We inspect quay walls, net pens and ship hulls with our own crews, who also repair the equipment we own.
We want a small tethered underwater camera vehicle (ROV), about 200 a year for our depots and partners.

1. Works down to 100 m in sea and fresh water.
2. Goes ahead, astern, up and down, turns on the spot, and holds its nose 45 degrees up or down. It pulls at least 50 N ahead and 25 N upward.
3. Two hours of slow inspection without surfacing.
4. Uses our present drums: 100 m of 4.2 mm tether with two pairs of 0.2 mm² copper.
5. Live pictures from two forward cameras, usable in cloudy water, with at least 2,000 lm of light.
6. If power fails it rises slowly and stays level, in either water.
7. Crews haul it free by the tether: 500 N upward or sideways where the tether holds it, with no pull on the electrical connection.
8. People will also lift it by whatever sticks out. That must not break it.
9. With the tether off it fits a case of 500 x 460 x 250 mm inside. Mass at most 5.5 kg.
10. Carries our tools, up to 0.5 kg in air, under the hull. They have four M3 screws in a rectangle of 38 x 54 mm.
11. The surface stop button, a pulled plug or a cut tether must cut motor power.
12. A chipped propeller is changed on the quay with hand tools, without opening anything that must stay dry.
13. Build cost at most 2,800 euros at this volume.
14. The maker may be any established marine equipment firm with machining, sheet metal, casting, plastics moulding, industrial printing, electronics and finishing, in house or through regular suppliers.

The designer's answer:

**What the water and the crews demand**

- 100 m of water is 1 MPa.
- I plan on 4.5 kg. With ballast and leads it may reach 4.9 kg, so the lifting load is 48 N at a duct, lamp or pod.
- The tether's hold takes 500 N upward or abeam.
- Each of two main thrusters must give 25 N, each of four vertical ones 6.3 N.

**Decisions**

1. **The battery rides on board.** Full ahead takes about 200 W. The tether's loop has 0.0175 x 200 / 0.2 = 17.5 ohms, so 48 V from the surface delivers at most 48² / (4 x 17.5) = 33 W. It would take at least 120 V, which brings insulation monitoring and converters to a wet deck. A bought 11.1 V, 9 Ah pack holds 100 Wh. Charging ends at 4.1 V a cell, which leaves about 90 Wh: 2 hours at 45 W.

2. **A dry metal tube inside flooded shells.** A moulded PC-ABS pressure hull of 65 mm radius and 200 mm length needs over 7 mm of wall for three times the pressure, and would creep. A 6061 tube of 110 mm takes the pressure, and 3.2 mm shells give shape and hold the arms and the tail's spar. The tube is 3 mm thick at its seals and 1.7 mm between. Hoop stress is 1 x 55 / 1.7 = 32 MPa; buckling is estimated at 3.8 MPa. The thinning saves about 160 g that foam would have to lift.

3. **Four upright pods and two stern ducts.** One central vertical propeller would pierce the tube and could not hold pitch. Four ducts set at 45 degrees would add sideways travel, which nobody asks for, at the cost of two more thrusters, with 18 N still needed from each. The pods stand 186 mm apart lengthwise; the ducts lie 157 mm off the centreline and steer by their difference.

4. **Two thruster sizes.** A pod gives about 7 N, so 50 N ahead would take eight. The ducts have 76 mm propellers. Through bare inlet vanes fingers would reach these, and slim ones through the 10 mm gaps that a single ring leaves in the outlet. Two guard rings at each end therefore narrow the gaps to 5.6 mm in the inlet and 6.5 mm in the outlet. For such slots ISO 13857 asks for 10 and 20 mm to the danger; the blades run at least 27 mm away. Power still stays off on deck, since a duct without its outlet is open.

| | Needed at the brief's thrust | Design point | Rated / peak torque |
|---|---|---|---|
| Pod | 6.3 N, 0.025 N m | 7 N, 0.028 N m, 6,000 rpm | 0.03 / 0.05 N m |
| Duct | 25 N, 0.17 N m | 29 N, 0.2 N m, 3,800 rpm | 0.2 / 0.3 N m |

5. **Motors run wet, without gears or shaft seals.** Six seals against 1 MPa would drag, wear and need service. Potted outrunners turn on water-lubricated plastic bushes instead. A duct's thrust shim carries 29 N on 59 mm², or 0.5 MPa.

6. **Arms are printed in PA12.** Leads bend inside them, and no mould core could be withdrawn from those ways. Lifted by a lamp, the front arm sees 48 x 83 N mm where its main strut is thinnest, about 6 MPa in bending.

7. **One spar carries both ducts.** Lifted by a duct's outer rim, the 10 mm aluminium bar sees 48 x 171 / 98 = 84 MPa at the tail's skin. The plastic skin takes forces at two holes instead of that bending.

8. **Two aluminium saddles form the backbone.** They clamp on the tube against ribs and carry fin, shells and belly plate. The tether hooks into the 10 mm fin, which stands directly in the saddles, to keep the pull off the socket. The eye lies 34 mm ahead of the front screws; 500 N upward or abeam therefore loads the front foot with 500 x 64 / 30 = 1,070 N. Abeam, this tips the foot with 1,070 x 16.4 = 17,500 N mm. A foot as narrow as the fin, with one M4, would have an estimated margin of only 1.2 to 1.5, and if that screw tore out, hook and tether would fly back at the crew. So each foot is a crossbar 27 mm wide, with an M4 on either side of the fin. The far screw then holds 17,500 / 23 = 760 N, and with its share of the push abeam keeps a margin of over 3. The crossbar sees 760 x 8.5 / 64 = 101 MPa in bending, a margin of 2.4 against 240 MPa.

9. **Flat glass in an opaque nose.** Behind one clear dome, two cameras 24 mm off centre would look obliquely through a curve. Each gets a 27 x 4 mm window, replaceable by itself. The lamps sit 326 mm apart, so less light scatters back from water in front of the lenses.

10. **Foam and steel settle the trim.** Closed-cell PVC foam fills the spaces round the tube, in the tail and in the ducts. Three steel plates come off for fresh water. Notches in the keel bars adjust pitch. The bars are 106 mm long; with 8 mm more, the fin's crossbars and the ducts' guard rings, about 11 g in water, would eat into the spare lift.

11. **The tether's second pair only enables power.** It holds in a relay that closes the main switch; losing that voltage opens it.

**Where the cost goes**

- Injection moulding: shells, grilles, motor bases, ducts and skids. There are 200 to 1,600 of each a year, enough to pay for tools. Walls have 0.7 degrees of draft, and side holes are drilled afterwards.
- Powder printing: arms, pylons, root pads, band, nose ring, nose cones, tail fins, battery cradles, lead holders and propellers, which saves many moulds, some with complicated cores.
- Turning and milling: tube, ring, cap, saddles, fin, lamps, lens bezels, spar, rotor shafts, end plates and dome. The dome's walls reach 19.5 mm, too thick to mould well.
- Laser cutting: tray, clamp bar, camera bracket, battery insulator, belly plate and ballast.
- Press moulding: the foam floats.
- Etching and placing: the power and control boards.
- Bought: motor kits, speed controllers, battery, cameras, modem, video computer, sockets, glands, seals and stainless fasteners.
- One saddle serves twice, and one grille eight times.

**Ten leads through one cap**

- The rear cap has twelve ports: ten leads, a depth sensor and a relief valve with a vacuum test port.
- Six forward leads lie in an S under the tube, so the chassis draws out 200 mm while wired. Four tail leads are coiled and close into wells in the foam.
- The controllers' heat passes through the 3 mm tray and its tongue into the rear cap.

**Order of assembly**

1. Clamp the saddles on the tube; slide on the band; glue on foam and lead comb.
2. Build thrusters and lamps into the arms, and screw these to the shells from inside.
3. Fit the front shell. Build the tail with block, spar and ducts.
4. Build tray, battery and boards onto the rear cap.
5. With chassis and tail standing off, lead the cables through their glands into the terminals.
6. Build windows, cameras, video computer and modem into the nose. Close both ends, drive the lock screws and pull a vacuum.
7. Press the leads into their holders; fit tail, nose ring, fin, belly plate and skids.
8. Trim in a pool.

**Changing a propeller**

- Pod: take off the lower grille (three screws), then the propeller (two), and turn its blades past the bosses.
- Duct: take off the outlet (two screws), then the propeller (two).

**Check against the brief**

1. Depth: the tube meets it by calculation; dome, windows, lamps and rear cap have yet to be worked out, and the whole vehicle is to be pressure tested.
2. Thrust: 58 N ahead without the ducts' finger guards and 28 N up, estimated, to be tested with the guards on. Holding 45 degrees at full ahead needs about 1.4 N m; the pods give about 2.6. Reversed motors give astern, down and turning on the spot. To be tested.
3. Endurance: 2 hours by calculation with dimmed lamps and nothing in reserve, before the finger guards take their share; to be tested with them on. Cold or aged cells will miss it: an ideal diode in the charging line would fill them to 4.2 V, about 10 Wh more, and the cruise must take less.
4. Tether: it carries only data and the relay's 15 mA, which loses 17.5 x 0.015 = 0.26 V of 12 V. Its data rate with two pictures is to be tested.
5. Light and cameras: two cameras, met. The LEDs are rated at 2,400 lm, before losses in reflectors and lenses. These may take a sixth; beyond that it needs brighter LEDs. Light output and picture quality to be tested.
6. Rising level: 20 to 30 g of spare lift, estimated, to be tested in both waters. The tether is left out: its copper weighs 4 x 0.2 x 7.9 = 6.3 g a metre in water, so 5 m could hold the vehicle down. Please tell me what yours weighs in water; if it sinks, it needs floats.
7. 500 N: to be tested. Sideways, the fin's footing has a calculated margin of 2.4. The saddles' grip on the tube isn't in that sum, so the first vehicle is pull-tested both ways, with nobody in line with the tether. The socket stays free of pull only if the taped throat of the tether's bight doesn't slip; if it does, a cable grip must replace it.
8. Lifting by projections: the arm's 6 MPa and the spar's 84 MPa are low against about 45 and 240 MPa; joints, tail fins and skids to be tested.
9. Size: 443 x 416 x 210 mm over the charging cap, met. Mass: 4.5 to 4.9 kg estimated, to be weighed.
10. Tools: the screw pattern is met. Trim is missed for dense tools: removing all ballast frees 0.27 kg in sea water, but only 0.15 kg in fresh, where the plates are already off. A tool that weighs more in water needs its own float. Foam floats that bolt on with the tool must therefore come with the vehicle, for up to 0.5 x (1 - 1 / 7.9) = 0.44 kg with a steel tool in fresh water; level trim with them, and room for them beside the tool, have to be worked out. The keel bars lie behind the liners of glued skids, so taking them out is workshop work.
11. Power cut: provided by the relay, to be tested.
12. Propeller change: met.
13. Cost: not costed. Moulding, repeated pieces and unsealed motors serve it, but prices of parts and tools have to be added up against 2,800 euros before release.

Trade-offs I accept:

- There is no sideways thrust and no spare port for a powered tool.
- The ducts' thrust line lies above the centre of mass, so the pods must hold pitch under way.
- At 29 N the ducts run at their full rated torque.
Not accepted, and still open: all loads at peak draw 48.4 A against 50 A of main fuses. Blade fuses carry only about 80% of their rating for long, so the control program must cap the sum at 40 A.
Still to be measured before release: the thrust and running time that the ducts' finger guards cost. Each duct has 29 - 25 = 4 N to spare; if the guards take more, it needs a stronger motor.

The model doesn't have the foam floats for tools or the ideal diode yet.

design.py (build123d, millimetres) builds the pieces and their assembly, and ends with product, the parts list, where each made piece names the folder of its shop programs. Part 1 of 4:

FILE: design.py
"""A dry aluminium tube holds battery, boards and cameras. A nose ring and three flooded shells cover it; arms on them carry the thrusters and lamps.
Hull coordinates: x aft from the dome's base, y to starboard, z up from the hull's axis. Round pieces are built along their own z."""

import functools
import math
from collections import namedtuple

from build123d import *


# ---- Hull shells
AXIS_H = 110  # the hull's axis above the skids' soles
HULL_R = 65
WALL, BAND_WALL = 3.2, 2.4  # the shells carry the struts' roots
DRAFT, SHUT_OFF = 0.7, 3  # degrees, on moulded walls and where a mould's halves slide shut on each other
DRILL_THROUGH, SHELL_DRILL = 7, 12  # how deep the holes go that are drilled through a moulded wall, and through the shells' sloping ones
NOSE_SEAM, BAND_FROM, BAND_TO, TAIL_END = 14, 100, 140, 328
NOSE_TIP_R, NOSE_MOUTH_R, NOSE_LIP = 60.9, 58.2, 3  # the nose ring passes over the dome, and comes off to reach the front lock screws
NOSE_BARBS, NOSE_BARB_ARC, NOSE_BARB = 3, 12, 0.6  # they snap behind the front ring's flange; both flanks slope, so that a hand pulls the ring off
NOSE_LINE = [(NOSE_SEAM, 62.5), (40, 63.7), (70, 64.5), (BAND_FROM, HULL_R)]
TAIL_ROWS = [(BAND_TO, HULL_R, 0), (165, 64.6, 0), (190, 63.8, 0), (215, 62.1, 0), (240, 58.8, 0.5), (265, 53, 1.5), (290, 44.5, 3),
             (315, 32.5, 4), (335, 20.5, 4.5), (350, 10.5, 5), (358, 3.5, 5)]  # x, radius, rise of the middle
TAIL_FLOOR, TAIL_FILLET, TAIL_RISE, TAIL_PIN_Y = TAIL_END - WALL, WALL / 2, 3, 14
DECK = 65.5  # the flat on the back, and its twin under the belly
Pad = namedtuple("Pad", "half root crest front back")  # half width; z of root and crest; x of both at each end
TOP_PAD, LOW_PAD = Pad(47, 40, DECK, (72, 80), (166, 158)), Pad(55, -28, -55, (78, 86), (168, 159))
PAD_EDGE = 2
LUGS = [(40.3, 58), (-40.3, 58), (-48.3, -48.3), (48.3, -48.3)]  # y, z of the screws that join the shells
LUG_GRIP, LUG_BOSS_R, LUG_BORE_D = 3, 4.8, 6.3  # shell under each screw's head, its boss and counterbore
LIMITER_BORE, LIMITER_D, LIMITER_FLANGE, LIMITER_PRESS = 3.6, 4.8, (6, 0.8), 0.04  # a flanged steel sleeve in each lug takes the screw's force off the plastic; its bore (ISO 273 coarse) lets the saddle's lugs close in with the clamp
LIPS = [(12, 32), (148, 168), (-74, -62), (-118, -106)]  # arcs of the band's lips, which centre the shells
SOCKET_X, SOCKET_Y, PLINTH = 115, 26, 3
THUMB_X, THUMB_LOBES = 134, 6
DECK_GRIP = 3  # plinth between each fitting and its nut
FIN_SIDE = [(46.5, 69), (43, 68.5), (41, 64), (76, 64.9), (78, DECK + 0.3), (BAND_TO, DECK + 0.3), (144, DECK + 0.4), (139, 74), (64, 97.5)]  # x, z; it stands on its feet, clear of the shells
FIN_T, FIN_PEAK_R, FIN_KNEE_R, FIN_TOE_R, FIN_EDGE, FIN_GRIP = 10, 10, 6, 3, 2, 2.5
FIN_FOOT_L, FIN_FOOT_W, FIN_SCREW_Y, FIN_SEAT = 9.4, 27, 9.5, 1.5  # two crossbars pass through the band and sit this deep in the saddles; their width keeps a pull abeam from tearing out the screws
FIN_FOOT_H, FIN_SEAT_W = FIN_GRIP + BAND_WALL + FIN_SEAT, FIN_FOOT_W + 0.8  # with play for the crowns, which close toward opposite sides
EYE, EYE_SIZE, EYE_SLANT = (71, 78), (14, 7), -45

# ---- Struts: y, leading edge x, trailing edge x, thickness, height of the middle
FRONT_ARM = [(58, 39, 100, 29, -4), (64, 44, 93, 21.5, -4), (71, 45, 86, 16, -4), (80, 42, 80, 14, -4), (88, 39.5, 76.5, 14.6, -4), (96, 37, 73, 17, -4)]
LAMP_STALK = [(121, 23, 48, 16, -3.5), (134, 18, 42, 11, -3.5), (144, 14, 36, 10.5, -3.5), (156, 7, 31, 14, -3.5)]
SWEPT_STRUT = [(59, 141, 181, 24, -3), (65, 145, 175, 16.5, -3), (72, 152, 177, 11.5, -3), (82, 163, 191, 10.5, -3), (94, 179, 216, 11, -3.5), (104, 200, 228, 12, -4),
               (113, 212, 228, 9, -4)]
BRACE = [(55, 192, 236, 24, -3.5), (62, 197, 228, 16.5, -3.5), (70, 199, 222, 11.5, -3.5), (79, 198, 218, 10, -3.5), (88, 197, 215.5, 9.5, -3.5), (98, 196, 214, 9, -3.5)]
PYLON = [(28, 264, 318, 28, 4), (50, 279, 322, 20, 5), (70, 291, 335, 16.5, 6), (91, 301, 347, 15.5, 8.5), (112, 310, 353, 18, 9)]
FLUKE = [(4, 318, 357, 9, 5), (25, 340, 366, 7, 5), (44, 360, 374, 4.8, 5), (52, 370, 377, 3, 5)]
TAIL_FIN = [(6, 316, 357, 9, 0), (24, 339, 367, 7, 0), (37, 362, 375, 4.8, 0), (42, 371, 378, 3, 0)]  # here the first column is z
FRONT_BLEND, REAR_BLEND = 2, 3  # of the struts into the pods' barrels
ARM_ROOM = [(55, 61, 74, 11, -4.5), (67, 59, 71, 10, -4.2), (76, 55, 64.5, 9.2, -4.2)]  # where the leads of pod and lamp lie together
ARM_FORK, ARM_FORK_WAY, ARM_FORK_BORE = (52.8, 84.5, -4.1), 127, (5, 14)  # a bore joins their two ways until the wall between them is thick enough to print: its end, heading, diameter and length
# Each arm has two pegs in its shell. A screw draws each peg against a pad inside; it leans so that its driver comes in by the shell's mouth
Root = namedtuple("Root", "pegs way screw_l hole hole_d")  # x, z of the pegs; the way along x in which the screws' tips lean, and their length; x, z and size of the cable hole
ROOTS = {"front": Root([(53, -4), (81, -4)], -1, 16, (67, -4.5), 13), "rear": Root([(158, -3), (204, -3.5)], 1, 13, (220, -4.5), 9)}
ROOT_SCREW, ROOT_SLANT, ROOT_SINK, PEG_D, PEG_PLAY = 3.5, 27, 1.6, 8, 0.3
ROOT_PAD_X, ROOT_PAD_W, ROOT_PAD_T, ROOT_PAD_R = (-8, 4.5), 32, 4, 60.7
ROOT_WINDOW_X, ROOT_WINDOW = -3.2, (4.2, 4.4, 1)  # it opens the low side of a pad's countersink, which would run out in a skin: length, width, corner
# Both pylons sit on one spar through the tail, which takes their bending; a hollow peg round the lead keeps each from turning
SPAR, SPAR_D, SPAR_HALF, SPAR_CHAMFER, SPAR_SCREW_Y, SPAR_SCREW_Z = (307, 5), 10, 62, 1, 54, -3.2
PYLON_PEG, PYLON_PEG_D = (289, 5), 12
WAY_PLAY = 2  # a cable way is this much wider than its cable

# ---- Pods (own z up, own x toward the strut)
FRONT_POD, REAR_POD, POD_Z = (54, 117), (240, 120), -5
FRONT_POD_WAY, REAR_POD_WAY = 90, 150  # heading of the port pods' cables
BARREL_LINE = [(-19, 27.3), (-11, 31), (0, 32.5), (11, 30.8)]  # z, radius
BARREL_TOP, POD_END, POD_BORE_R = 11, 19, 23
BAND_LINE = [(BARREL_TOP + 0.8, 30.75), (15, 29.3), (POD_END, 27)]
POD_RIBS, POD_RIB_R, POD_RIB_BLEND = (0.2, 2.6, 3.6, 0.2), 4, 6  # the ribs' height at each row of the barrel, their crest and their blend into it
POD_SCREW_R, POD_BOSS_D = 20.5, 5.6
POD_HUB_R, POD_HUB_FROM, POD_LEAD_Z = 11.5, 8.5, 12.5
POD_ARM_T, POD_ARM_H = 2, 5  # the three arms that carry the hub
POD_FILLET, POD_BAND_FILLET = 1, 0.6  # at the arms' roots and inside the hub; inside the hollow band
POD_STATOR_Z = 6  # the stator's shoulder
NECK_R, NECK_H, GRILLE_R, GRILLE_H, GRILLE_SPOKES = 24.3, 6, 25, 10.5, 9
GRILLE_CONE = [(NECK_H, 7.8), (11, 7.5), (16, 6.5), (20.5, 4), (23.5, 0)]  # height above the barrel's end, radius

# ---- Stern ducts (own z aft from the mouth, own x inboard)
DUCT = (298, 157, 9)
DUCT_BORE_R, DUCT_WALL, DUCT_PLAY = 38.8, 2.8, 0.3
DUCT_LINE = [(9, 51), (30, 49.9), (55, 47.6), (77, 44.8)]
DUCT_FRONT, DUCT_BACK = DUCT_LINE[0][0], DUCT_LINE[-1][0]
INLET_LIP = [(DUCT_FRONT, DUCT_BORE_R), (3.5, 40.2), (0, 43.8), (3, 48.5), DUCT_LINE[0]]
OUTLET_LIP = [(DUCT_BACK + 1, 44.75), (82, 44), (86, 42.5), (87, 41.3), (85.5, 40.4), (82, 39.9), (DUCT_BACK, 39.6)]
INLET_SPIGOT_L, OUTLET_SPIGOT_R, OUTLET_SPIGOT_L = 8, 42.2, 10
DUCT_SCREWS, INLET_SCREWS = (-60, 60), (-80, 80)  # on the inboard side
INLET_SCREW_DEPTH, OUTLET_SCREW_DEPTH, DUCT_RIB_W, DUCT_COUNTERSINK = 10.3, 12, 4.6, 4.2
FLOOD_GAP = 1.2  # between inlet and outlet: the hollow wall floods and drains through it
VANES, VANE_T = 6, 2.2
GUARD_T, INLET_GUARDS, OUTLET_GUARDS = 1.6, (25.3, 32.5), (24.3, 32.3)  # rings against fingers: thickness and radii; they leave gaps of 5.6 and 6.5 mm
DUCT_HUB_R, DUCT_STATOR_Z, DUCT_LEAD_Z = 19, 26, 21.5
NOSE_CONE = [(0, 17.5), (-8, 15), (-16, 9.5), (-22, 0)]
TAIL_CONE, TAIL_CONE_FROM = [(DUCT_BACK, 17), (84, 13.8), (91, 7), (95, 0)], 62
CONE_ROOM = [(92.5, 0), (89.5, 5.7), (83, 12), (DUCT_BACK, TAIL_CONE[0][1] - 2.2)]  # the tail cone's inside
CONE_SPIGOT_R, CONE_SCREW_Z = 12.3, -4.5
FOOT_LINE, FOOT_ARC, FOOT_GRIP = [(14, 50), (16, 53.7), (46, 51.8), (48, 47.5)], 48, 2.6  # the pylon's foot wraps the shroud
SHROUD_GATE = 40  # degrees from the pylon to the shroud's gate, which lies on the shroud's own x
PYLON_SCREW_Z, PYLON_SCREWS = (22, 40), (-17, 17)
PRINT_PLAY = 0.2

# ---- Flooded outrunners (own z from the stator's shoulder toward the end plate)
Motor = namedtuple("Motor", "stator stack seat coil ring ring_bore shaft shaft_l bush flange flange_t tube_from tube_root tube_to plate rebate pilot pilot_l "
                            "clip collar collar_l screw screw_l screw_r flush hub hub_floor tip pitch chords blade_z")
POD_MOTOR = Motor(stator=18, stack=8, seat=7.5, coil=1.5, ring=23, ring_bore=21.4, shaft=3, shaft_l=38.5, bush=4.5, flange=7.5, flange_t=0.75,
                  tube_from=-13, tube_root=1, tube_to=8.5, plate=4, rebate=2.5, pilot=7, pilot_l=3, clip=(2.3, 6, 0.6), collar=7, collar_l=5, screw=2, screw_l=5, screw_r=6.8, flush=3,
                  hub=26, hub_floor=1.6, tip=22.2, pitch=31, chords=[(10, 11, 1.8), (16, 12, 1.5), (23, 9, 1.2)], blade_z=10)  # at rest in water: 7 N for 0.028 N m at 6000 rpm
STERN_MOTOR = Motor(stator=28, stack=20, seat=11, coil=2.5, ring=35, ring_bore=32.6, shaft=5, shaft_l=77, bush=7, flange=11, flange_t=1,
                    tube_from=-34, tube_root=9, tube_to=21.5, plate=5, rebate=3, pilot=11, pilot_l=5, clip=(4, 9, 0.7), collar=10, collar_l=6, screw=3, screw_l=6, screw_r=10.5, flush=5,
                    hub=38.6, hub_floor=2, tip=38, pitch=58, chords=[(14, 18, 3.2), (27, 19, 2.4), (39, 13, 1.6)], blade_z=16)  # 29 N for 0.2 N m at 3800 rpm
END_PLAY, BUSH_L, REAMING, SHAFT_PRESS, BUSH_PRESS, BLADES, MAGNETS, TEETH = 0.1, 5, 0.2, 0.02, 0.04, 3, 12, 9
SHAFT_NOSE, SHAFT_CHAMFER, NECK_DEPTH = 2, 0.3, 0.2  # clip: groove, outside and thickness of a DIN 6799 ring; collar: DIN 705
SHIM_T, SEAT_PLAY, SEAT_STOCK = 0.5, 0.03, 0.15  # a DIN 988 shim takes the thrust ahead; the stator's seat is moulded with stock and milled

# ---- Lamps (own z forward from the fairing's rim)
LAMP = (-11, 163, -3.5)
LAMP_LINE = [(0, 21.8), (-12, 21.2), (-24, 18.9), (-36, 13.5), (-43, 7), (-45, 3.4)]
LAMP_FIN = [(-1, 20), (-7, 26.5), (-12, 26), (-32, 15), (-32, 12), (-1, 17)]  # z, height
CAN_FACE, CAN_STEP, CAN_FLOOR, CAN_BACK, CAN_R, CAN_BORE_R = 3.3, -2, -15, -24, 16.5, 14.2
LAMP_THREAD, LAMP_RING_R, LAMP_GLASS_R, LAMP_GLASS_T = 38, 16.25, 18, 2.5  # M38 x 1
LAMP_LEAD_R, LED_SCREW_R, LED_T, LAMP_GRIP, CAN_THREAD = 12, 8, 1.6, 7.5, 5.3
CAN_FLATS, CAN_FLAT_L = 27, 6  # two flats on the can's back key it in the fairing, so that no torque reaches the lead
CUSHION_T, POTTING_D = 0.5, 4.2
LAMP_SHOULDER = CAN_FACE + LAMP_GLASS_T + CUSHION_T
LAMP_RELIEF, LAMP_SEAT_R, REFLECTOR_PLAY = (3, 4.6), LAMP_GLASS_R + 0.1, 0.2  # beyond its thread's relief the bezel centres glass and cushion
CAN_OUT = [(CAN_BACK, CAN_R - 0.5), (CAN_BACK + 0.5, CAN_R), (CAN_STEP, CAN_R), (CAN_STEP, LAMP_THREAD / 2), (CAN_FACE - 0.4, LAMP_THREAD / 2), (CAN_FACE, LAMP_THREAD / 2 - 0.4)]
CAN_IN = [(CAN_FACE, CAN_BORE_R), (CAN_FLOOR, CAN_BORE_R), (CAN_FLOOR, 0), (CAN_BACK, 0)]
LAMP_BEZEL_OUT = [(0.2, 21.5), (0.5, 21.8), (6.3, 21.8), (7.5, 20.6)]
LAMP_BEZEL_IN = [(7.5, 17.3), (7, 16.8), (LAMP_SHOULDER, 16.8), (LAMP_SHOULDER, LAMP_SEAT_R), (LAMP_RELIEF[1], LAMP_SEAT_R), (LAMP_RELIEF[1], 19.1), (LAMP_RELIEF[0], 19.1),
                 (LAMP_RELIEF[0], LAMP_THREAD / 2), (0.2, LAMP_THREAD / 2)]

# ---- Dome and lens ports (the dome's own z aft, a bezel's own z forward)
DOME_R, DOME_DEPTH = 57.5, 43
DOME_IN = [(2, 38.5), (1.5, 38), (-26, 38), (-30, 34), (-30, 0)]
DOME_FLOOR = DOME_IN[-1][0]
PORT_Y, PORT_R, PORT_FACE, PORT_BLEND = 24, 19.5, -45, 3
WINDOW_D, WINDOW_T, WINDOW_RING_R, LENS_WAY_D = 27, 4, 11.25, 18
BEZEL_T, BEZEL_PILOT, BEZEL_GRIP, BEZEL_SCREWS, BEZEL_SCREW_R = 5, 1, 2.9, 8, 16.4
BEZEL_COUNTERBORE = 4.4  # DIN 974-1, for M2
WINDOW_SEAT = PORT_FACE + BEZEL_PILOT + CUSHION_T + WINDOW_T
POCKET_R = WINDOW_D / 2 + 0.3
BEZEL_OUT = [(-BEZEL_PILOT, POCKET_R - 0.35), (0.3 - BEZEL_PILOT, POCKET_R - 0.05), (0, POCKET_R - 0.05), (0, PORT_R), (BEZEL_T - 0.6, PORT_R), (BEZEL_T, PORT_R - 0.6)]
BEZEL_IN = [(BEZEL_T, 13), (BEZEL_T - 1.5, 11.5), (-BEZEL_PILOT, 11.5)]

# ---- Pressure housing
TUBE_FROM, TUBE_TO, TUBE_R, TUBE_BORE_R = 3, 209, 55, 52
SPIGOT_R = TUBE_BORE_R - 0.04  # H8/f7
GROOVE_R, GROOVE_W = 49.5, 4  # for 3 mm cord
FRONT_GROOVES, REAR_GROOVES = (13, 18.5), (190, 195.5)
MOUTH_R, MOUTH_X, LEAD_IN = TUBE_BORE_R + 0.7, (10.3, 202.2), 2.6  # each mouth is wider than the seals, so that its screw holes don't nick them
LAND_R = MOUTH_R - 0.04  # the step of ring and cap that fills it
RING_BORE_R, RING_STEP, RING_END, DOME_SCREW_R, DOME_RING_R = 41, (12, 47.4), 25, 44.3, 50
RING_POCKET_R, RING_POCKET_W, RING_LUG = 41.8, 11, 20  # three pockets lighten the ring; their ends' centres keep so many degrees from the lock screws
WEB_FROM, WEB_TO, WEB_WINDOWS, WEB_WINDOW_R, WEB_WINDOW_D = 3, 5, 8, 32, 16  # a web across the ring leads the heat of computer and modem to the water
CAP_FACE, CAP_FLOOR, CAP_END, CAP_RIM_R = 187, 196, 211, 47
LOCK_X, LOCK_THREAD = (8, 204.5), 6.5  # radial screws at the tube's ends; the front ones end blind in three lugs, over 3 mm short of the dry side
GLAND_R, GLAND_SEAT_D, GLAND_SEAT_H, GLAND_L = 36, 13.8, 1.15, 11  # M10 x 1
FACE_GROOVES = {1.5: (2, 1.15), 2: (2.7, 1.5)}  # cord: width, depth
SADDLE_T = 10
SADDLE_X = (BAND_FROM, BAND_TO - SADDLE_T)
RIB_R, RIB_W = 57, 2.5  # the saddles stop against two ribs; a key through both ribs clocks them
RIBS = [(SADDLE_X[0] + SADDLE_T, SADDLE_X[0] + SADDLE_T + RIB_W), (SADDLE_X[1] - RIB_W, SADDLE_X[1])]
KEY_X, KEY_W, KEY_L, KEY_SEAT_R = (BAND_FROM + BAND_TO) / 2, 3, 28, TUBE_R + 0.1
KEY_POCKET, KEY_POCKET_R = 4.2, KEY_SEAT_R + KEY_W + 0.1  # in each saddle: its depth, and the centre of its round end
PRY_W, PRY_DEPTH = 12, 2  # two notches behind the cap's flange, to lever it out
TUBE_OUT = [(TUBE_FROM, TUBE_R - 0.3), (TUBE_FROM + 0.3, TUBE_R), *[corner for start, end in RIBS for corner in ((start, TUBE_R), (start, RIB_R), (end, RIB_R), (end, TUBE_R))],
            (TUBE_TO - 0.3, TUBE_R), (TUBE_TO, TUBE_R - 0.3)]
RELIEF_X, RELIEF_R = (44, 184), TUBE_BORE_R + 1.3  # this wall buckles at 3.8 MPa without its ribs; 100 m of water are 1 MPa
TUBE_IN = [(TUBE_TO, MOUTH_R + 0.3), (TUBE_TO - 0.8, MOUTH_R), (MOUTH_X[1], MOUTH_R), (MOUTH_X[1] - LEAD_IN, TUBE_BORE_R),
           (RELIEF_X[1], TUBE_BORE_R), (RELIEF_X[1], RELIEF_R), (RELIEF_X[0], RELIEF_R), (RELIEF_X[0], TUBE_BORE_R),
           (MOUTH_X[0] + LEAD_IN, TUBE_BORE_R), (MOUTH_X[0], MOUTH_R), (TUBE_FROM + 0.8, MOUTH_R), (TUBE_FROM, MOUTH_R + 0.3)]
FLANGE_R = DOME_R + 0.5  # the nose ring's barbs clear the dome, and catch behind this flange
RING_OUT = [(0, FLANGE_R - 0.3), (0.3, FLANGE_R), (TUBE_FROM, FLANGE_R), (TUBE_FROM, LAND_R), (MOUTH_X[0] - 0.3, LAND_R), (MOUTH_X[0] + 0.4, SPIGOT_R),
            (RING_END - 1.5, SPIGOT_R), (RING_END, SPIGOT_R - 0.6)]
RING_IN = [(RING_END, RING_STEP[1] + 0.4), (RING_END - 0.4, RING_STEP[1]), RING_STEP, (RING_STEP[0], RING_BORE_R), (WEB_TO, RING_BORE_R), (WEB_TO, 0),
           (WEB_FROM, 0), (WEB_FROM, RING_BORE_R), (0.4, RING_BORE_R), (0, RING_BORE_R + 0.4)]
CAP_OUT = [(CAP_FACE, SPIGOT_R - 0.6), (CAP_FACE + 1.5, SPIGOT_R), (MOUTH_X[1] - 0.4, SPIGOT_R), (MOUTH_X[1] + 0.3, LAND_R), (TUBE_TO, LAND_R),
           (TUBE_TO, TUBE_R), (CAP_END - 0.8, TUBE_R), (CAP_END, TUBE_R - 0.8)]
CAP_IN = [(CAP_END, CAP_RIM_R + 1), (CAP_END - 1, CAP_RIM_R), (CAP_FLOOR, CAP_RIM_R), (CAP_FLOOR, 0), (CAP_FACE, 0)]
SADDLE_R, LUG_R, SLIT_ANGLE, SLIT_W, CLAMP_R = 58, 4, 64, 5, 61.5
SADDLE_BORE_R, SADDLE_LEAD_IN = TUBE_R - 0.02, 0.8  # the slit ring springs onto the tube, so that its clamp has no play to take up
SADDLE_FILLET, EAR_R, CROWN_FOOT, CLAMP_THREAD = 2.5, 65, (59.6, 125), 9
SADDLE_TOP = DECK - BAND_WALL
BELLY_SCREW_Y = 7

# ---- Floats
FOAM_PLAY, BOND = 0.5, 0.05  # to the shells; the glue's line
FOAM_FROM, CAP_FLOAT = 220, (25, 14.5)  # the block fills the tail; a plug fills the ring of penetrators: radius, height
WELL_DEPTH, WELL_PLAY = 17, 2.5  # wells in the block's face take the tail leads' coils
WELL_BAY_Y, WELL_BAY = 24, (-13, 13.5)  # a bay leads from them to the shell: y of its end, z of its sides
FOAM_SLOT, FOAM_SLOT_Z, FOAM_SLOT_W = 31.5, 7, 10  # for the stern leads: y of its floor, its middle and width
FOAM_FLUTE_R, FOAM_FLUTE_Z = 54.8, (-21, 14.5)  # a flute in each flank lets the block pass the rear arms' root pads
Float = namedtuple("Float", "front back edge")  # a half sleeve between tube and shell: x of its ends, and how far its edges lie from the axis
BACK_FLOAT, BELLY_FLOAT, REAR_FLOAT = Float(18, 96, 13), Float(18, 96, 36), Float(144, 200, FOAM_FLUTE_Z[1])
DUCT_FLOAT, DUCT_FLOAT_GAP = (17.5, 57), 39  # in each duct's hollow wall, where it carries the motor's weight: z of its ends; the gap for lead and nuts, at the front
CONE_FLOAT_FROM = TAIL_CONE_FROM + 1  # in each duct's tail cone, clear of the shaft's end

# ---- Electronics
TRAY_T, TRAY_TOP, TRAY_FROM, TRAY_TO, TRAY_HALF = 3, -8, 31, 174, 50
TRAY_STEP, TRAY_WINDOW = (120, 46), (84, 78, 56)  # x and half width of the narrower front; x, length, width
TONGUE_HALF, TONGUE_TOP, TONGUE_SCREWS, TONGUE_THREAD, BEND_R = 28, 11, [(-16, 4), (16, 4)], 5.8, 3
TRAY_SLOT, GROMMET_T = (134, 45, 20, 5), 0.7  # x, y, length, width
BOARD_T, BOARD_CORNER, BOARD_HOLE = 1.6, 2, 3.2
POSTS = [(x, y) for x in (38, 94) for y in (-33, 33)]
POST_STUD = 8  # through the tray, and two pitches past the lock nut
POWER_AT, POWER_SIZE, POWER_Z = 80, (92, 94), TRAY_TOP + 6
CONTROL_AT, CONTROL_SIZE, CONTROL_Z = 66, (64, 74), POWER_Z + BOARD_T + 20
ESC_X, ESC_SIZE, ESC_Y, PAD_T = 143, (30, 13, 5), (-35, -21, -7, 7, 21, 35), 1
ESC_TERMINAL = (7, 12, 9)  # three screw clamps at each controller's rear end
CLAMP_X, CLAMP_Y, CLAMP_W, CLAMP_T = 151, 45.5, 12, 3
DRIVE_SOCKET_X, DRIVE_SOCKET_Y = 120, (-30, -18, -6, 6, 18, 30)
PULSE_SOCKET_Y = (-25, -15, -5, 5, 15, 25)
TETHER_SOCKET, CHARGE_SOCKET, LAMP_SOCKET_Y = (101.5, -41), (101.5, 41), 42
BATTERY_SOCKET, BATTERY_PLUG_L = (44, 19), 12  # the socket's mouth is set back, so that plug and leads clear the modem
LINK_SOCKET_Y, MODEM_SOCKET_Y = -2, -18
VIDEO_SOCKET_Y, DEPTH_SOCKET_Y, LEAK_SOCKET_Y = 12, -23, (-13.5, 22.5)
CELL_R, CELL_L, PACK_FROM = 9.4, 66, 33
CELLS = [(-18.6, -22.3), (0, -22.3), (18.6, -22.3), (-9.3, -38.4), (9.3, -38.4)]  # y, z
PACK_WRAP = 0.05  # the pack's end plates stand so far over its cells
CRADLE_L, CRADLE_WALL, CRADLE_SCREW_Y, CRADLE_EAR = 15, 2, 41, 8
CRADLE_X = (PACK_FROM, PACK_FROM + 2 * CELL_L)  # the faces that the pack lies against
CRADLE_SCREW_Z = (3, -4)  # of the front and the rear cradle, from that face along the pack: the rear screws' heads lie behind the speed controllers
# A sheet under the tray insulates the pack; two foam pads on it, squeezed by 30%, press the pack into its cradles
INSULATOR_SIZE, INSULATOR_T, PACK_PAD = (2 * CELL_L - 1, 55), 0.5, (12, 55, 2)
CRADLE_PLAY, BOW_X, BOW_W = 0.3, (RING_END + 0.5, TRAY_FROM - 0.2), 3.5  # the front cradle's bow bears on the bore above and abeam, its runner below
PROBE_SIZE, PROBE_Z = (14, 6, 2.5), -47.8  # the leak probes reach to 1.2 mm over the bore's floor, 3 mm under the cells
BRACKET_Z, BRACKET_T, BRACKET_POST_Y = DOME_FLOOR + 15, 3, 14
CAMERA_SIZE, CAMERA_SCREW_Y = (19, 19, 10), 7
MODULE_SIZE, MODULE_PITCH, MODULE_GAP, SPREADER = 40, 34, 6, 16
VIDEO_Z, MODEM_Z = WEB_FROM - MODULE_GAP - BOARD_T, WEB_TO + MODULE_GAP + BOARD_T  # their backs; the chips face the web

# ---- Skids and belly plate (a skid's own z runs outboard from its inner face)
SKID_X, SKID_Y, SKID_L, SKID_H, SKID_T = 127, 40, 218, 41.5, 37
COVER_T, SKID_CORNER, SKID_WALL = 2.5, 9, 2
COVER_EDGE, SKID_EDGE = 2, 5
COVER_ROWS = [(0, SKID_L - 0.1, SKID_H - 0.1), (COVER_T, SKID_L, SKID_H)]  # z, length, height
SKID_ROWS = [COVER_ROWS[-1], (21, SKID_L - 0.5, SKID_H - 0.5), (SKID_T, 198, SKID_H - 1)]
LINER_POCKET, LINER_DEPTH, LINER_WALL, SKID_SLOT, LINER_SCREW_X = (178, 25, 10), 25, 1.4, (146, 18), 81
LINER_FILLET = LINER_WALL / 2  # in the corners of the pocket's floor
LINER_SEAT = COVER_T + 0.5  # the cover slips over this straight band; the gate lies behind it, free inside the skid
SKID_SCREWS, SKID_SCREW_Z, SKID_WASHER = (-36, 0, 36), 8.5, (3.2, 7, 0.5)
BELLY_T, BELLY_SIZE = 3, (88, 108)
TOOL_X, TOOL_Y = (108, 146), 27  # four M3 in the belly plate, for a tool or the trim weights
WEIGHT_X, WEIGHT_T, WEIGHT_SIZE, WEIGHTS = TOOL_X[1], 2, (44, 66), 3  # under the centre of buoyancy: three weights for sea water, none for fresh
# A keel bar lies in each skid's sole, under the liner. The notch that is set over the skid's stop trims the pitch
KEEL_X, KEEL_SIZE, KEEL_T, KEEL_Z = 135, (106, 26), 4, 18
KEEL_NOTCH, KEEL_NOTCHES, KEEL_PITCH, KEEL_RAILS, KEEL_RAIL_H = (3, 5), 5, 8, (-30, 30), 0.8

# ---- Tether
TETHER_D = 4.2
HOOK_WIRE, HOOK_WIDE, HOOK_NARROW, HOOK_SPAN, HOOK_LEAN, HOOK_KNUCKLE = 4, 11.5, 6.5, 30, 40, 2.5
HOOK_AT = (70, 0, 92.1)
WHIPPING = [(102, 13.5, 106), (124, 12, 113)]
SLEEVE = [(209, -79, 221), (274, -124, 211)]

# ---- Standard parts
THREADS = {2: (0.4, 2.4), 2.5: (0.45, 2.9), 3: (0.5, 3.4), 4: (0.7, 4.5), 10: (1, 10.2)}  # pitch, clearance hole
CAP_HEADS = {2: (3.8, 1.5), 2.5: (4.5, 2), 3: (5.5, 2.5), 4: (7, 3)}  # ISO 4762: head, key
PAN_HEADS = {2.2: (4.2, 1.8), 2.9: (5.5, 2.4), 3.5: (6.6, 2.9), 4.2: (8, 3.4)}  # tapping screws: head, height
SUNK_TAPPING = {2.2: 3.8, 3.5: 7}  # ISO 7050: head
PILOTS = {2.9: (2.3, 3.2), 3.5: (2.7, 3.8)}  # tapping screws: pilot hole, clearance hole
NUTS = {2.5: (5, 2), 3: (5.5, 2.4), 12: (14, 2)}  # ISO 4032, and an M12 x 1 panel nut: across flats, height
SUNK_HEADS = {3: 6.72, 4: 8.96}  # ISO 10642
COUPLINGS = (12, 14)  # the threads of the tether's and the charger's plug differ, so that neither fits the other's socket

BASE = (Align.CENTER, Align.CENTER, Align.MIN)
UNDER = (Align.CENTER, Align.CENTER, Align.MAX)
HULL = Pos(0, 0, AXIS_H)
AFT = Location(Plane.YZ)  # own z aft, own x to starboard, own y up
FLIP = Rot(180, 0, 0)
LENGTHWISE = Plane((0, 0, 0), x_dir=(0, 0, 1), z_dir=(0, 1, 0))  # sketches of z and radius
SIDES = (-1, 1)  # port, starboard


# ======== Drawing aids

def polar(radius, angle):
    return radius * math.cos(math.radians(angle)), radius * math.sin(math.radians(angle))


def lean(length):
    """How far a moulded wall leans over that length."""
    return length * math.tan(math.radians(DRAFT))


def seat(at, out):
    """Where a screw's head bears: its z points out of the hole."""
    return Location(Plane(at, z_dir=out))


def circle_of(count, radius, z=0, start=0):
    return [Pos(*polar(radius, start + 360 * k / count), z) for k in range(count)]


def radial(angles, radius, z):
    return [seat((*polar(radius, a), z), (*polar(1, a), 0)) for a in angles]


def half_section(corners, curve=(), plane=LENGTHWISE):
    """A profile to revolve: a smooth curve, closed by straight lines through the corners."""
    with BuildSketch(plane) as profile:
        with BuildLine():
            if curve:
                Spline(*curve)
                Polyline(curve[-1], *corners, curve[0])
            else:
                Polyline(*corners, close=True)
        make_face()
    return profile.sketch


def holes(places, d, depth):
    with Locations(*places):
        Cylinder(d / 2, depth, align=UNDER, mode=Mode.SUBTRACT)


def countersinks(places, d):
    with Locations(*places):
        Cone(0, d / 2, d / 2, align=UNDER, mode=Mode.SUBTRACT)


def cored(places, d, depth):
    """Holes that a mould's pins leave: d at the mouth, narrower below."""
    with Locations(*places):
        Cone(d / 2 - lean(depth), d / 2, depth, align=UNDER, mode=Mode.SUBTRACT)


def posts(places, d, height):
    with Locations(*places):
        Cylinder(d / 2, height, align=UNDER)


def drill_depth(d, thread):
    return thread + 2 * THREADS[d][0]


def tapped(places, d, thread):
    """Blind threads: the tap drill runs two pitches further, and ends in its point."""
    core, deep = (d - THREADS[d][0]) / 2, drill_depth(d, thread)
    with BuildPart() as tool:
        revolve(half_section([(0, 0), (0, d / 2), (-thread, d / 2), (-thread, core), (-deep, core), (-deep - core * math.tan(math.radians(20)), 0)]), Axis.Z)
    with Locations(*places):
        add(tool.part, mode=Mode.SUBTRACT)


def face_groove(places, radius, cord):
    width, depth = FACE_GROOVES[cord]
    with BuildPart() as tool:
        Cylinder(radius + width / 2, depth, align=UNDER)
        Cylinder(radius - width / 2, depth, align=UNDER, mode=Mode.SUBTRACT)
    with Locations(*places):
        add(tool.part, mode=Mode.SUBTRACT)


def seal_grooves(starts):
    for z in starts:
        revolve(half_section([(z, GROOVE_R), (z + GROOVE_W, GROOVE_R), (z + GROOVE_W, TUBE_R), (z, TUBE_R)]), Axis.Z, mode=Mode.SUBTRACT)


def strut(rows):
    """A streamlined strut through elliptical sections."""
    with BuildPart() as body:
        for y, nose, tail, thick, z in rows:
            with BuildSketch(Plane(((nose + tail) / 2, y, z), x_dir=(1, 0, 0), z_dir=(0, 1, 0))):
                Ellipse((tail - nose) / 2, thick / 2)
        loft()
    return body.part


def bends(corners, radius):
    """The straight run through the corners, rounded: for each corner its arc's start, middle and end, each with its heading."""
    points, arcs = [Vector(c) for c in corners], []
    for a, b, c in zip(points, points[1:], points[2:]):
        into, out = (b - a).normalized(), (c - b).normalized()
        half = math.radians(into.get_angle(out)) / 2
        reach, inward = radius * math.tan(half), (out - into).normalized()
        arcs.append([(b - into * reach, into), (b + inward * radius * (1 / math.cos(half) - 1), (into + out).normalized()), (b + out * reach, out)])
    return arcs


def cable_way(corners, d):
    """The channel that a cable of diameter d needs along its run."""
    with BuildPart() as way:
        with BuildLine() as run:
            last = Vector(corners[0])
            for (start, _), (middle, _), (end, _) in bends(corners, BEND * d):
                Line(last, start)
                ThreePointArc(start, middle, end)
                last = end
            Line(last, corners[-1])
        with BuildSketch(Plane(corners[0], z_dir=Vector(corners[1]) - Vector(corners[0]))):
            Circle((d + WAY_PLAY) / 2)
        sweep(path=run.wire())
    return way.part


def sided(corners, side):
    return [(x, side * y, z) for x, y, z in corners]


def round_hull(x, radius, angle):
    return (x, *polar(radius, angle))


def gland(angle, x):
    return round_hull(x, GLAND_R, angle)


# ======== Places, in hull coordinates

def pod_place(centre, heading, side):
    return Pos(centre[0], side * centre[1], POD_Z) * Rot(0, 0, -side * heading)


FRONT_PODS = [pod_place(FRONT_POD, FRONT_POD_WAY, s) for s in SIDES]
REAR_PODS = [pod_place(REAR_POD, REAR_POD_WAY, s) for s in SIDES]
PODS = FRONT_PODS + REAR_PODS
DUCTS = [Location(Plane((DUCT[0], s * DUCT[1], DUCT[2]), x_dir=(0, -s, 0), z_dir=(1, 0, 0))) for s in SIDES]
LAMPS = [Location(Plane((LAMP[0], s * LAMP[1], LAMP[2]), x_dir=(0, -s, 0), z_dir=(-1, 0, 0))) for s in SIDES]
SKIDS = [Location(Plane((SKID_X, s * SKID_Y, SKID_H / 2 - AXIS_H), x_dir=(-s, 0, 0), z_dir=(0, s, 0))) for s in SIDES]
POD_STATOR = Pos(0, 0, POD_STATOR_Z) * FLIP
POD_MOTORS = [pod * POD_STATOR for pod in PODS]
STERN_MOTORS = [duct * Pos(0, 0, DUCT_STATOR_Z) for duct in DUCTS]
PORTS = [Pos(s * PORT_Y, 0, PORT_FACE) * FLIP for s in SIDES]  # on the dome
POD_SCREWS = circle_of(3, POD_SCREW_R, start=60)
DOME_SCREWS = circle_of(6, DOME_SCREW_R)
LOCK_ANGLES = (40, 140, 270)  # unequal, so that ring and cap fit one way only
GLAND_ANGLES = [15, 45, 75, 105, 135, 165, 195, 225, 315, 345]
SENSOR_ANGLE, VALVE_ANGLE = 255, 285
CAP_HOLES = circle_of(12, GLAND_R, CAP_FLOOR, start=15)
FIN_FEET = [Pos(x + SADDLE_T / 2, 0, DECK + FIN_GRIP) for x in SADDLE_X]
FIN_SCREWS = [foot * Pos(0, s * FIN_SCREW_Y, 0) for foot in FIN_FEET for s in SIDES]
BELLY_SCREWS = [(x + SADDLE_T / 2, s * BELLY_SCREW_Y) for x in SADDLE_X for s in SIDES]
TOOL_HOLES = [(x, s * TOOL_Y) for x in TOOL_X for s in SIDES]
WEIGHT_SCREWS = [(WEIGHT_X, s * TOOL_Y) for s in SIDES]
SPAR_SCREWS = [seat((SPAR[0], s * SPAR_SCREW_Y, SPAR_SCREW_Z), (0, 0, -1)) for s in SIDES]
SKID_BOLTS = [(SKID_X + x, s * (SKID_Y + SKID_SCREW_Z)) for s in SIDES for x in SKID_SCREWS]
CRADLE_SCREWS = [(x, s * CRADLE_SCREW_Y) for x in (CRADLE_X[0] + CRADLE_SCREW_Z[0], CRADLE_X[1] - CRADLE_SCREW_Z[1]) for s in SIDES]
CLAMP_POSTS = [(CLAMP_X, s * CLAMP_Y) for s in SIDES]
MODULE_POSTS = [(a * MODULE_PITCH / 2, b * MODULE_PITCH / 2) for a in SIDES for b in SIDES]
WEB_HOLES = circle_of(WEB_WINDOWS, WEB_WINDOW_R, WEB_TO, 180 / WEB_WINDOWS)
BRACKET_POSTS = [(0, s * BRACKET_POST_Y) for s in SIDES]
CAMERA_SCREWS = [(a * PORT_Y, b * CAMERA_SCREW_Y) for a in SIDES for b in SIDES]
EAR_LUG = Vector(LUGS[0]).rotate(Axis.Z, -SLIT_ANGLE)  # on a saddle, along and across its slit
EAR = LUG_R - EAR_LUG.Y
CLAMP_SCREW = Rot(0, 0, SLIT_ANGLE) * seat((CLAMP_R, -EAR, SADDLE_T / 2), (0, -1, 0))
RIVET = seat((HOOK_WIRE / 2 + 0.6, 0, HOOK_KNUCKLE), (1, 0, 0))  # on the hook's hinge
CONE_SCREWS = radial(DUCT_SCREWS, CONE_SPIGOT_R + 1.8, CONE_SCREW_Z)
TAIL_PINS = [seat((TAIL_END, s * TAIL_PIN_Y, TAIL_RISE), (-1, 0, 0)) for s in SIDES]
TAIL_SCREW = seat((TAIL_FLOOR, 0, TAIL_RISE), (-1, 0, 0))
ROOT_SCREW_SEAT = Pos(0, 0, -WALL / 2) * Rot(0, -ROOT_SLANT, 0) * Pos(0, 0, (WALL / 2 + ROOT_PAD_T - ROOT_SINK) / math.cos(math.radians(ROOT_SLANT)))  # on a root pad
FRONT_VENTS = [Pos(60, y, DECK) for y in (-7, 7)]
TAIL_VENTS = [Pos(170, 0, DECK), *[seat((231, s * 45.5, -41), (0, s * 45.5, -41)) for s in SIDES]]  # an air vent and two drains
SKID_HOLES = [*[seat((x, SKID_H / 2, SKID_SCREW_Z), (0, 1, 0)) for x in SKID_SCREWS],
              *[seat((s * 70, way * SKID_H / 2, 18), (0, way, 0)) for s in SIDES for way in SIDES]]  # screws, drains and vents

# Runs of the starboard leads, from the motor or lamp through the struts, corner by corner
BEND = 3.1  # bend radius, in cable diameters
POD_LEAD_D, LAMP_LEAD_D, STERN_LEAD_D = 3, 3, 4
FRONT_POD_RUN = [(54, 108, 7.5), (54, 98, 7.5), (54, 87, -2.2), (61, 74, -2.2), (69, 58.4, -2.5)]
LAMP_RUN = [(3, 151, -3.5), (25, 151, -3.5), (26.3, 109.5, -5.5), (33.7, 96.7, -6), (47, 86.5, -6), (59.5, 74, -6), (65.3, 58.2, -5.5)]
REAR_POD_RUN = [(232.2, 115.5, 7.5), (223.5, 110.5, 7.5), (214, 105, -3.5), (204, 99, -3.5), (209.5, 82, -3.5), (216, 68, -3.5), (231, 38, -9.3)]
STERN_RUN = [(319.5, 143.5, 9), (319.5, 104, 9), (295, 66, 6), (285, 34, 5), (234, 44, 9.3)]
# Service loops. The forward leads lie in a nested S under the tube, so that the chassis draws out 200 mm.
# They snap into a comb there, and into the clips of a ring on the cap, so that the tail slides on over nothing loose
PAST_SADDLE_R, S_R, S_TURN_R, PAST_RIM_R = 59.8, 57.5, 56.7, 57.2  # of their middles: at the saddles, in the comb, in the aft turns, at the cap's rim
S_FORE, S_AFT, CLIMB_X = 146, 207, 216.4  # x of the S's turns; behind the cap the leads climb to their glands
LANE_STEP, S_PITCH, LANES = 4.1, 19.1, 3  # from lead to lead, in degrees on the tube and in mm in a clip; the least angle between two legs; leads a side
COMB_X, COMB_R, COMB_ARC = (164, 187), 59.2, 136  # it stays under the track of the root pads
GROOVE_D, GROOVE_MOUTH, CLIP_L, CLIP_WALL = POD_LEAD_D + PRINT_PLAY, 2.5, 5, 1.2
TRACK_R, CLIP_ANGLES, CLIP_STEP = 49.3, (-40, -20, 0, 20), 20  # the clips of deck and pod lead on the cap's rim
SPOKE_W, SPOKE_T, SPOKE_CLIPS, HAIRPIN = 7, 3.5, (-40, -22, -4), (21.5, 8)  # the lamp leads climb a spoke: z of its clips; y, z of their turn
LEAD_RING_R, LEAD_RING_T, LEAD_RING_PILOT, LEAD_RING_THREAD = (45.5, 53), 1.6, 2.5, 5
LEAD_RING_SCREWS = circle_of(3, 49.8, CAP_END, 90)
# The four tail leads are heat-set into coils, which stretch when the tail stands off 115 mm and draw themselves back into the block's wells
Coil = namedtuple("Coil", "gland way d")  # the angle of its gland; whether it winds up or down from there; the lead's diameter
STERN_COIL, POD_COIL = Coil(15, 1, STERN_LEAD_D), Coil(-15, -1, POD_LEAD_D)
COIL_FROM, COIL_TURNS, COIL_GAP = 221, 3, 0.3


# ======== Shells

def pad_body(pad, x, way, inset):
    """One end of a pad, from the band's face at x; way points away from the band."""
    root, crest = pad.front if way < 0 else pad.back
    slope = Vector(crest - root, 0, pad.crest - pad.root).normalized()
    end = Plane((root, 0, pad.root), z_dir=Vector(slope.Z, 0, -slope.X) * math.copysign(1, way * slope.Z)).offset(-inset)
    with BuildPart() as body:
        with BuildSketch(Plane((x, 0, (pad.root + pad.crest) / 2), x_dir=(0, 1, 0), z_dir=(way, 0, 0))):
            RectangleRounded(2 * (pad.half - inset), abs(pad.crest - pad.root) - 2 * inset, PAD_EDGE)
        extrude(amount=35, taper=DRAFT)
        split(bisect_by=end, keep=Keep.BOTTOM)
        fillet(body.faces().filter_by(end).edges(), 0.75 * PAD_EDGE)
    return body.part


def nose_body(inset=0):
    """The round hull between nose ring and band; with an inset, the room inside it."""
    with BuildPart() as body:
        revolve(half_section([(BAND_FROM, 0), (NOSE_SEAM, 0)], [(x, r - inset) for x, r in NOSE_LINE], Plane.XY).rotate(Axis.X, -90), Axis.X)
    return body.part


def tail_rows(inset):
    """The tail's rows, or those that lie square in from its skin."""
    slopes = [0] + [(a[1] - b[1]) / (b[0] - a[0]) for a, b in zip(TAIL_ROWS, TAIL_ROWS[2:])] + [0]
    return [(x, max(r - inset * math.hypot(1, slope), 0.3), rise) for (x, r, rise), slope in zip(TAIL_ROWS, slopes)]


def tail_body(inset=0, keep=Keep.BOTTOM):
    """The round hull from the band to the fins; with an inset, the room inside it, rounded into its floor."""
    with BuildPart() as body:
        for x, radius, rise in tail_rows(inset):
            with BuildSketch(Plane((x, 0, rise), x_dir=(0, 0, -1), z_dir=(1, 0, 0))):
                Circle(radius)
        loft()
        split(bisect_by=Plane.YZ.offset(TAIL_END - inset), keep=keep)
        if inset:
            fillet(body.faces().sort_by(Axis.X)[-1].edges(), TAIL_FILLET + WALL - inset)
    return body.part


def shell_screws(x, way):
    return [seat((x + way * LUG_GRIP, y, z), (way, 0, 0)) for y, z in LUGS]


def shell_room(body, x, way, wall):
    """What the core leaves hollow in a shell: the hull and its pads, but for the four screws' bosses in the corners."""
    with BuildPart() as room:
        add([pad_body(pad, x, way, wall) for pad in (TOP_PAD, LOW_PAD)])
        boss = LUG_BOSS_R + (wall - WALL)
        with BuildSketch(Plane.YZ.offset(x)):
            with Locations(*[(y + math.copysign(10 - boss, y), z + math.copysign(10 - boss, z)) for y, z in LUGS]):
                RectangleRounded(20, 20, boss)
        extrude(amount=35, dir=(way, 0, 0), taper=-DRAFT, mode=Mode.SUBTRACT)
        add(body(wall))
    return room.part


def shell_moulding(body, x, way):
    with BuildPart() as shell:
        add([body(), *[pad_body(pad, x, way, 0) for pad in (TOP_PAD, LOW_PAD)]])
        add(shell_room(body, x, way, WALL), mode=Mode.SUBTRACT)
        holes(shell_screws(x, way), LIMITER_D - LIMITER_PRESS, LUG_GRIP)
        with Locations(*shell_screws(x, way)):
            Cone(LUG_BORE_D / 2, LUG_BORE_D / 2 + lean(25), 25, align=BASE, mode=Mode.SUBTRACT)
    return shell.part

def make_lug_limiter():
    """Bought: it is as long as the lug is thick, so that the screw draws it hard against the saddle."""
    flange, thick = LIMITER_FLANGE
    with BuildPart() as limiter:
        revolve(half_section([(thick, LIMITER_BORE / 2), (thick, flange / 2), (0, flange / 2), (0, LIMITER_D / 2), (0.4 - LUG_GRIP, LIMITER_D / 2), (-LUG_GRIP, LIMITER_D / 2 - 0.1),
                              (-LUG_GRIP, LIMITER_BORE / 2)]), Axis.Z)
    return limiter.part


def front_moulding():
    return shell_moulding(nose_body, BAND_FROM, -1)


def tail_moulding():
    with BuildPart() as shell:
        add(shell_moulding(tail_body, BAND_TO, 1))
        posts(TAIL_PINS, 3, 3)
        holes([TAIL_SCREW], 4.5, WALL)
    return shell.part


def on_wall(body, x, z, side):
    """Where a line abeam through x, z meets a body's skin, and the skin's normal there."""
    return max(body.find_intersection_points(Axis((x, 0, z), (0, side, 0))), key=lambda hit: side * hit[0].Y)


@functools.cache
def root_pads(name, side):
    """The places of an arm's two pads on the inside of its shell: own z inboard, own x the way the screw's tip leans."""
    root, room = ROOTS[name], (nose_body if name == "front" else tail_body)(WALL)
    hits = [on_wall(room, x, z, side) for x, z in root.pegs]
    return [Location(Plane(at, x_dir=out.cross(Vector(root.way, 0, 0)).cross(out), z_dir=-out)) for at, out in hits]


def root_screws(name, side):
    return [pad * ROOT_SCREW_SEAT for pad in root_pads(name, side)]


def abeam(body, bores):
    """Holes (x, z and diameter) that are drilled into both flanks of a shell, square to its middle plane: place and diameter."""
    return [(seat((x, on_wall(body, x - d / 2, z, side)[0].Y + side * 0.7, z), (0, side, 0)), d) for side in SIDES for (x, z), d in bores]


def root_bores(name):
    root = ROOTS[name]
    return [*[(peg, PEG_D) for peg in root.pegs], (root.hole, root.hole_d)]


def root_pegs(name):
    """A starboard arm's pegs stop short of the pads; the screws' pilot holes run through them."""
    root = ROOTS[name]
    posts([seat((x, pad.position.Y + 0.7, z), (0, -1, 0)) for (x, z), pad in zip(root.pegs, root_pads(name, 1))], PEG_D - PEG_PLAY, WALL + 0.5)
    holes(root_screws(name, 1), PILOTS[ROOT_SCREW][0], root.screw_l + 1)


def make_root_pad():
    """It lies against the shell's inside, and spreads the arm's prying over more than the arm's thickness."""
    start, end = ROOT_PAD_X
    with BuildPart() as pad:
        with BuildSketch(Plane.YZ.offset(start)):
            with Locations((0, ROOT_PAD_R)):
                Circle(ROOT_PAD_R)
                Circle(ROOT_PAD_R - ROOT_PAD_T, mode=Mode.SUBTRACT)
            Rectangle(ROOT_PAD_W, ROOT_PAD_W, mode=Mode.INTERSECT)
        extrude(amount=end - start)
        holes([ROOT_SCREW_SEAT], PILOTS[ROOT_SCREW][1], 2 * ROOT_PAD_T)
        countersinks([ROOT_SCREW_SEAT], SUNK_TAPPING[ROOT_SCREW])
        holes([ROOT_SCREW_SEAT * FLIP], SUNK_TAPPING[ROOT_SCREW], 2 * ROOT_PAD_T)
        with BuildSketch():
            with Locations((ROOT_WINDOW_X, 0)):
                RectangleRounded(*ROOT_WINDOW)
        extrude(amount=ROOT_PAD_T, mode=Mode.SUBTRACT)
    return pad.part


def drilled(moulding, bores, depth=DRILL_THROUGH):
    with BuildPart() as piece:
        add(moulding)
        for place, d in bores:
            holes([place], d, depth)
    return piece.part


def front_holes():
    return [*abeam(nose_body(), root_bores("front")), *[(vent, 2) for vent in FRONT_VENTS]]


def tail_holes():
    return [*abeam(tail_body(), [*root_bores("rear"), (PYLON_PEG, PYLON_PEG_D), (SPAR, SPAR_D + 0.2)]), *[(vent, 3) for vent in TAIL_VENTS]]


def make_nose_ring():
    """Own z aft; its lip centres the front shell."""
    seam_r, lip_r, catch = NOSE_LINE[0][1], NOSE_LINE[0][1] - WALL - 0.1, TUBE_FROM - 0.15
    barb = [(catch, NOSE_MOUTH_R + 0.5), (catch, NOSE_MOUTH_R), (catch + NOSE_BARB, NOSE_MOUTH_R - NOSE_BARB), (catch + 1.5, NOSE_MOUTH_R - NOSE_BARB), (catch + 5, NOSE_MOUTH_R),
            (catch + 5, NOSE_MOUTH_R + 0.5)]
    with BuildPart() as ring:
        revolve(half_section([(0, NOSE_MOUTH_R), (0, NOSE_TIP_R - 0.5), (0.6, NOSE_TIP_R), (NOSE_SEAM - 0.4, seam_r), (NOSE_SEAM, seam_r - 0.4), (NOSE_SEAM, lip_r),
                              (NOSE_SEAM + NOSE_LIP, lip_r - 0.1), (NOSE_SEAM + NOSE_LIP, NOSE_MOUTH_R)]), Axis.Z)
        for k in range(NOSE_BARBS):
            revolve(half_section(barb).rotate(Axis.Z, 90 - NOSE_BARB_ARC / 2 + 360 * k / NOSE_BARBS), Axis.Z, NOSE_BARB_ARC)
    return ring.part


def make_front_shell():
    return drilled(front_moulding(), front_holes(), SHELL_DRILL)


def make_tail_shell():
    return drilled(tail_moulding(), tail_holes(), SHELL_DRILL)


def barrel():
    """A pod's barrel with its four ribs, solid; the ribs stand fore, aft and abeam, and fade out toward both ends."""
    with BuildPart() as body:
        for (z, radius), rib in zip(BARREL_LINE, POD_RIBS):
            with BuildSketch(Plane.XY.offset(z)) as section:
                Circle(radius)
                with PolarLocations(radius + rib - POD_RIB_R, 4):
                    Circle(POD_RIB_R)
                fillet([v for v in section.vertices() if math.hypot(v.X, v.Y) < radius + 0.01], POD_RIB_BLEND)
        loft()
    return body.part


def barrel_room():
    """What is taken out of a barrel: the water's way and the screws' pilot holes."""
    with BuildPart() as room:
        Cylinder(POD_BORE_R, 4 * POD_END)
        with Locations((POD_BORE_R, 0, 4)):
            Box(8, POD_LEAD_D + WAY_PLAY + 1, POD_END, align=BASE)  # notch for the motor's lead
        for top, height in ((BARREL_TOP + 2, 10), (-11, 10)):  # screw bosses, clear of the blades
            with Locations((0, 0, top)), PolarLocations(POD_SCREW_R, 3, 60):
                Cylinder(POD_BOSS_D / 2, height, align=UNDER, mode=Mode.SUBTRACT)
                Box(3.5, POD_BOSS_D, height, align=(Align.MIN, Align.CENTER, Align.MAX), mode=Mode.SUBTRACT)
        with Locations(*POD_SCREWS):
            Cylinder(0.9, 4 * POD_END)
    return room.part


def can_socket():
    """A lamp can's room in its fairing: two cheeks with a lead-in fit the can's flats, and a funnel lets the lead bend where it leaves the can."""
    flat, top, way = CAN_FLATS / 2 + PRINT_PLAY, CAN_BACK + CAN_FLAT_L - 0.5, (LAMP_LEAD_D + WAY_PLAY) / 2
    with BuildPart() as socket:
        Cylinder(CAN_R + PRINT_PLAY, -CAN_BACK, align=UNDER)
        with BuildSketch(Plane.YZ):
            Polygon((flat, CAN_BACK), (CAN_R + 1, CAN_BACK), (CAN_R + 1, top), (flat + 1, top), (flat, top - 1), align=None)
            mirror(about=Plane.YZ)
        extrude(amount=CAN_R, both=True, mode=Mode.SUBTRACT)
        Cylinder(LAMP_THREAD / 2 + 0.3, 1 - CAN_STEP, align=UNDER)
        with Locations((LAMP_LEAD_R, 0, CAN_BACK)):
            Cone(way - 0.5, way + 1, 4, align=UNDER)
    return socket.part


def make_starboard_front_arm():
    """Arm, pod barrel, lamp stalk and lamp fairing in one."""
    lamp = LAMPS[1]
    with BuildPart() as fairing:
        revolve(half_section([(LAMP_LINE[-1][0], 0), (0, 0)], LAMP_LINE), Axis.Z)
    with BuildPart() as crest:
        with BuildSketch(Plane.XZ.offset(-LAMP[1])):
            Polygon(*[(LAMP[0] - z, LAMP[2] + h) for z, h in LAMP_FIN], align=None)
        extrude(amount=1.5, both=True)
        fillet(crest.edges().filter_by(Axis.Y).sort_by(Axis.Z)[-2:], 4)
    with BuildPart() as arm:
        add(Pos(*FRONT_POD, POD_Z) * barrel())
        for rows in (FRONT_ARM, LAMP_STALK):
            add(strut(rows))
            fillet(arm.edges(Select.NEW), FRONT_BLEND)
        add(nose_body(), mode=Mode.SUBTRACT)
        add([lamp * fairing.part, crest.part])
        add(FRONT_PODS[1] * barrel_room(), mode=Mode.SUBTRACT)
        add(strut(ARM_ROOM), mode=Mode.SUBTRACT)
        add(cable_way(LAMP_RUN[:6], LAMP_LEAD_D), mode=Mode.SUBTRACT)
        add(cable_way(FRONT_POD_RUN[:4], POD_LEAD_D), mode=Mode.SUBTRACT)
        holes([seat(ARM_FORK, (*polar(1, ARM_FORK_WAY), 0))], *ARM_FORK_BORE)
        add(lamp * can_socket(), mode=Mode.SUBTRACT)
        holes([lamp * Pos(0, 0, CAN_BACK)], THREADS[3][1], LAMP_GRIP)
        holes([lamp * Pos(0, 0, CAN_BACK - LAMP_GRIP)], 6, 20)
        root_pegs("front")
    return arm.part


def make_port_front_arm():
    return mirror(make_starboard_front_arm(), Plane.XZ)


def make_starboard_rear_arm():
    """Swept strut, brace and pod barrel in one."""
    with BuildPart() as arm:
        add(Pos(*REAR_POD, POD_Z) * barrel())
        add(strut(SWEPT_STRUT))
        fillet(arm.edges(Select.NEW), REAR_BLEND)
        add(strut(BRACE))
        add(tail_body(), mode=Mode.SUBTRACT)
        add(REAR_PODS[1] * barrel_room(), mode=Mode.SUBTRACT)
        add(cable_way(REAR_POD_RUN, POD_LEAD_D), mode=Mode.SUBTRACT)
        root_pegs("rear")
    return arm.part


def make_port_rear_arm():
    return mirror(make_starboard_rear_arm(), Plane.XZ)


def make_starboard_pylon():
    duct, (peg_x, peg_z) = DUCTS[1], PYLON_PEG
    skin = on_wall(tail_body(), peg_x - PYLON_PEG_D / 2, peg_z, 1)[0].Y
    with BuildPart() as foot:
        revolve(half_section(FOOT_LINE).rotate(Axis.Z, -FOOT_ARC / 2), Axis.Z, FOOT_ARC)
    with BuildPart() as peg:
        posts([seat((peg_x, skin + 1, peg_z), (0, 1, 0))], PYLON_PEG_D - PEG_PLAY, 12)
        add(tail_body(WALL), mode=Mode.SUBTRACT)
    with BuildPart() as pylon:
        add([strut(PYLON), duct * foot.part])
        add([tail_body(), duct * duct_body()], mode=Mode.SUBTRACT)
        add(peg.part)
        add(cable_way(STERN_RUN, STERN_LEAD_D), mode=Mode.SUBTRACT)
        holes([seat((SPAR[0], SPAR_HALF + 1, SPAR[1]), (0, 1, 0))], SPAR_D + PRINT_PLAY, SPAR_HALF)
        holes(SPAR_SCREWS[1:], THREADS[3][1], SPAR[1] - SPAR_SCREW_Z)
        countersinks(SPAR_SCREWS[1:], SUNK_HEADS[3])
        holes([SPAR_SCREWS[1] * FLIP], SUNK_HEADS[3], 3)
        holes([duct * screw for screw in pylon_screws(FOOT_GRIP)], THREADS[3][1], FOOT_GRIP + 1)
        holes([duct * screw * FLIP for screw in pylon_screws(FOOT_GRIP)], 6, 2)
    return pylon.part


def make_port_pylon():
    return mirror(make_starboard_pylon(), Plane.XZ)
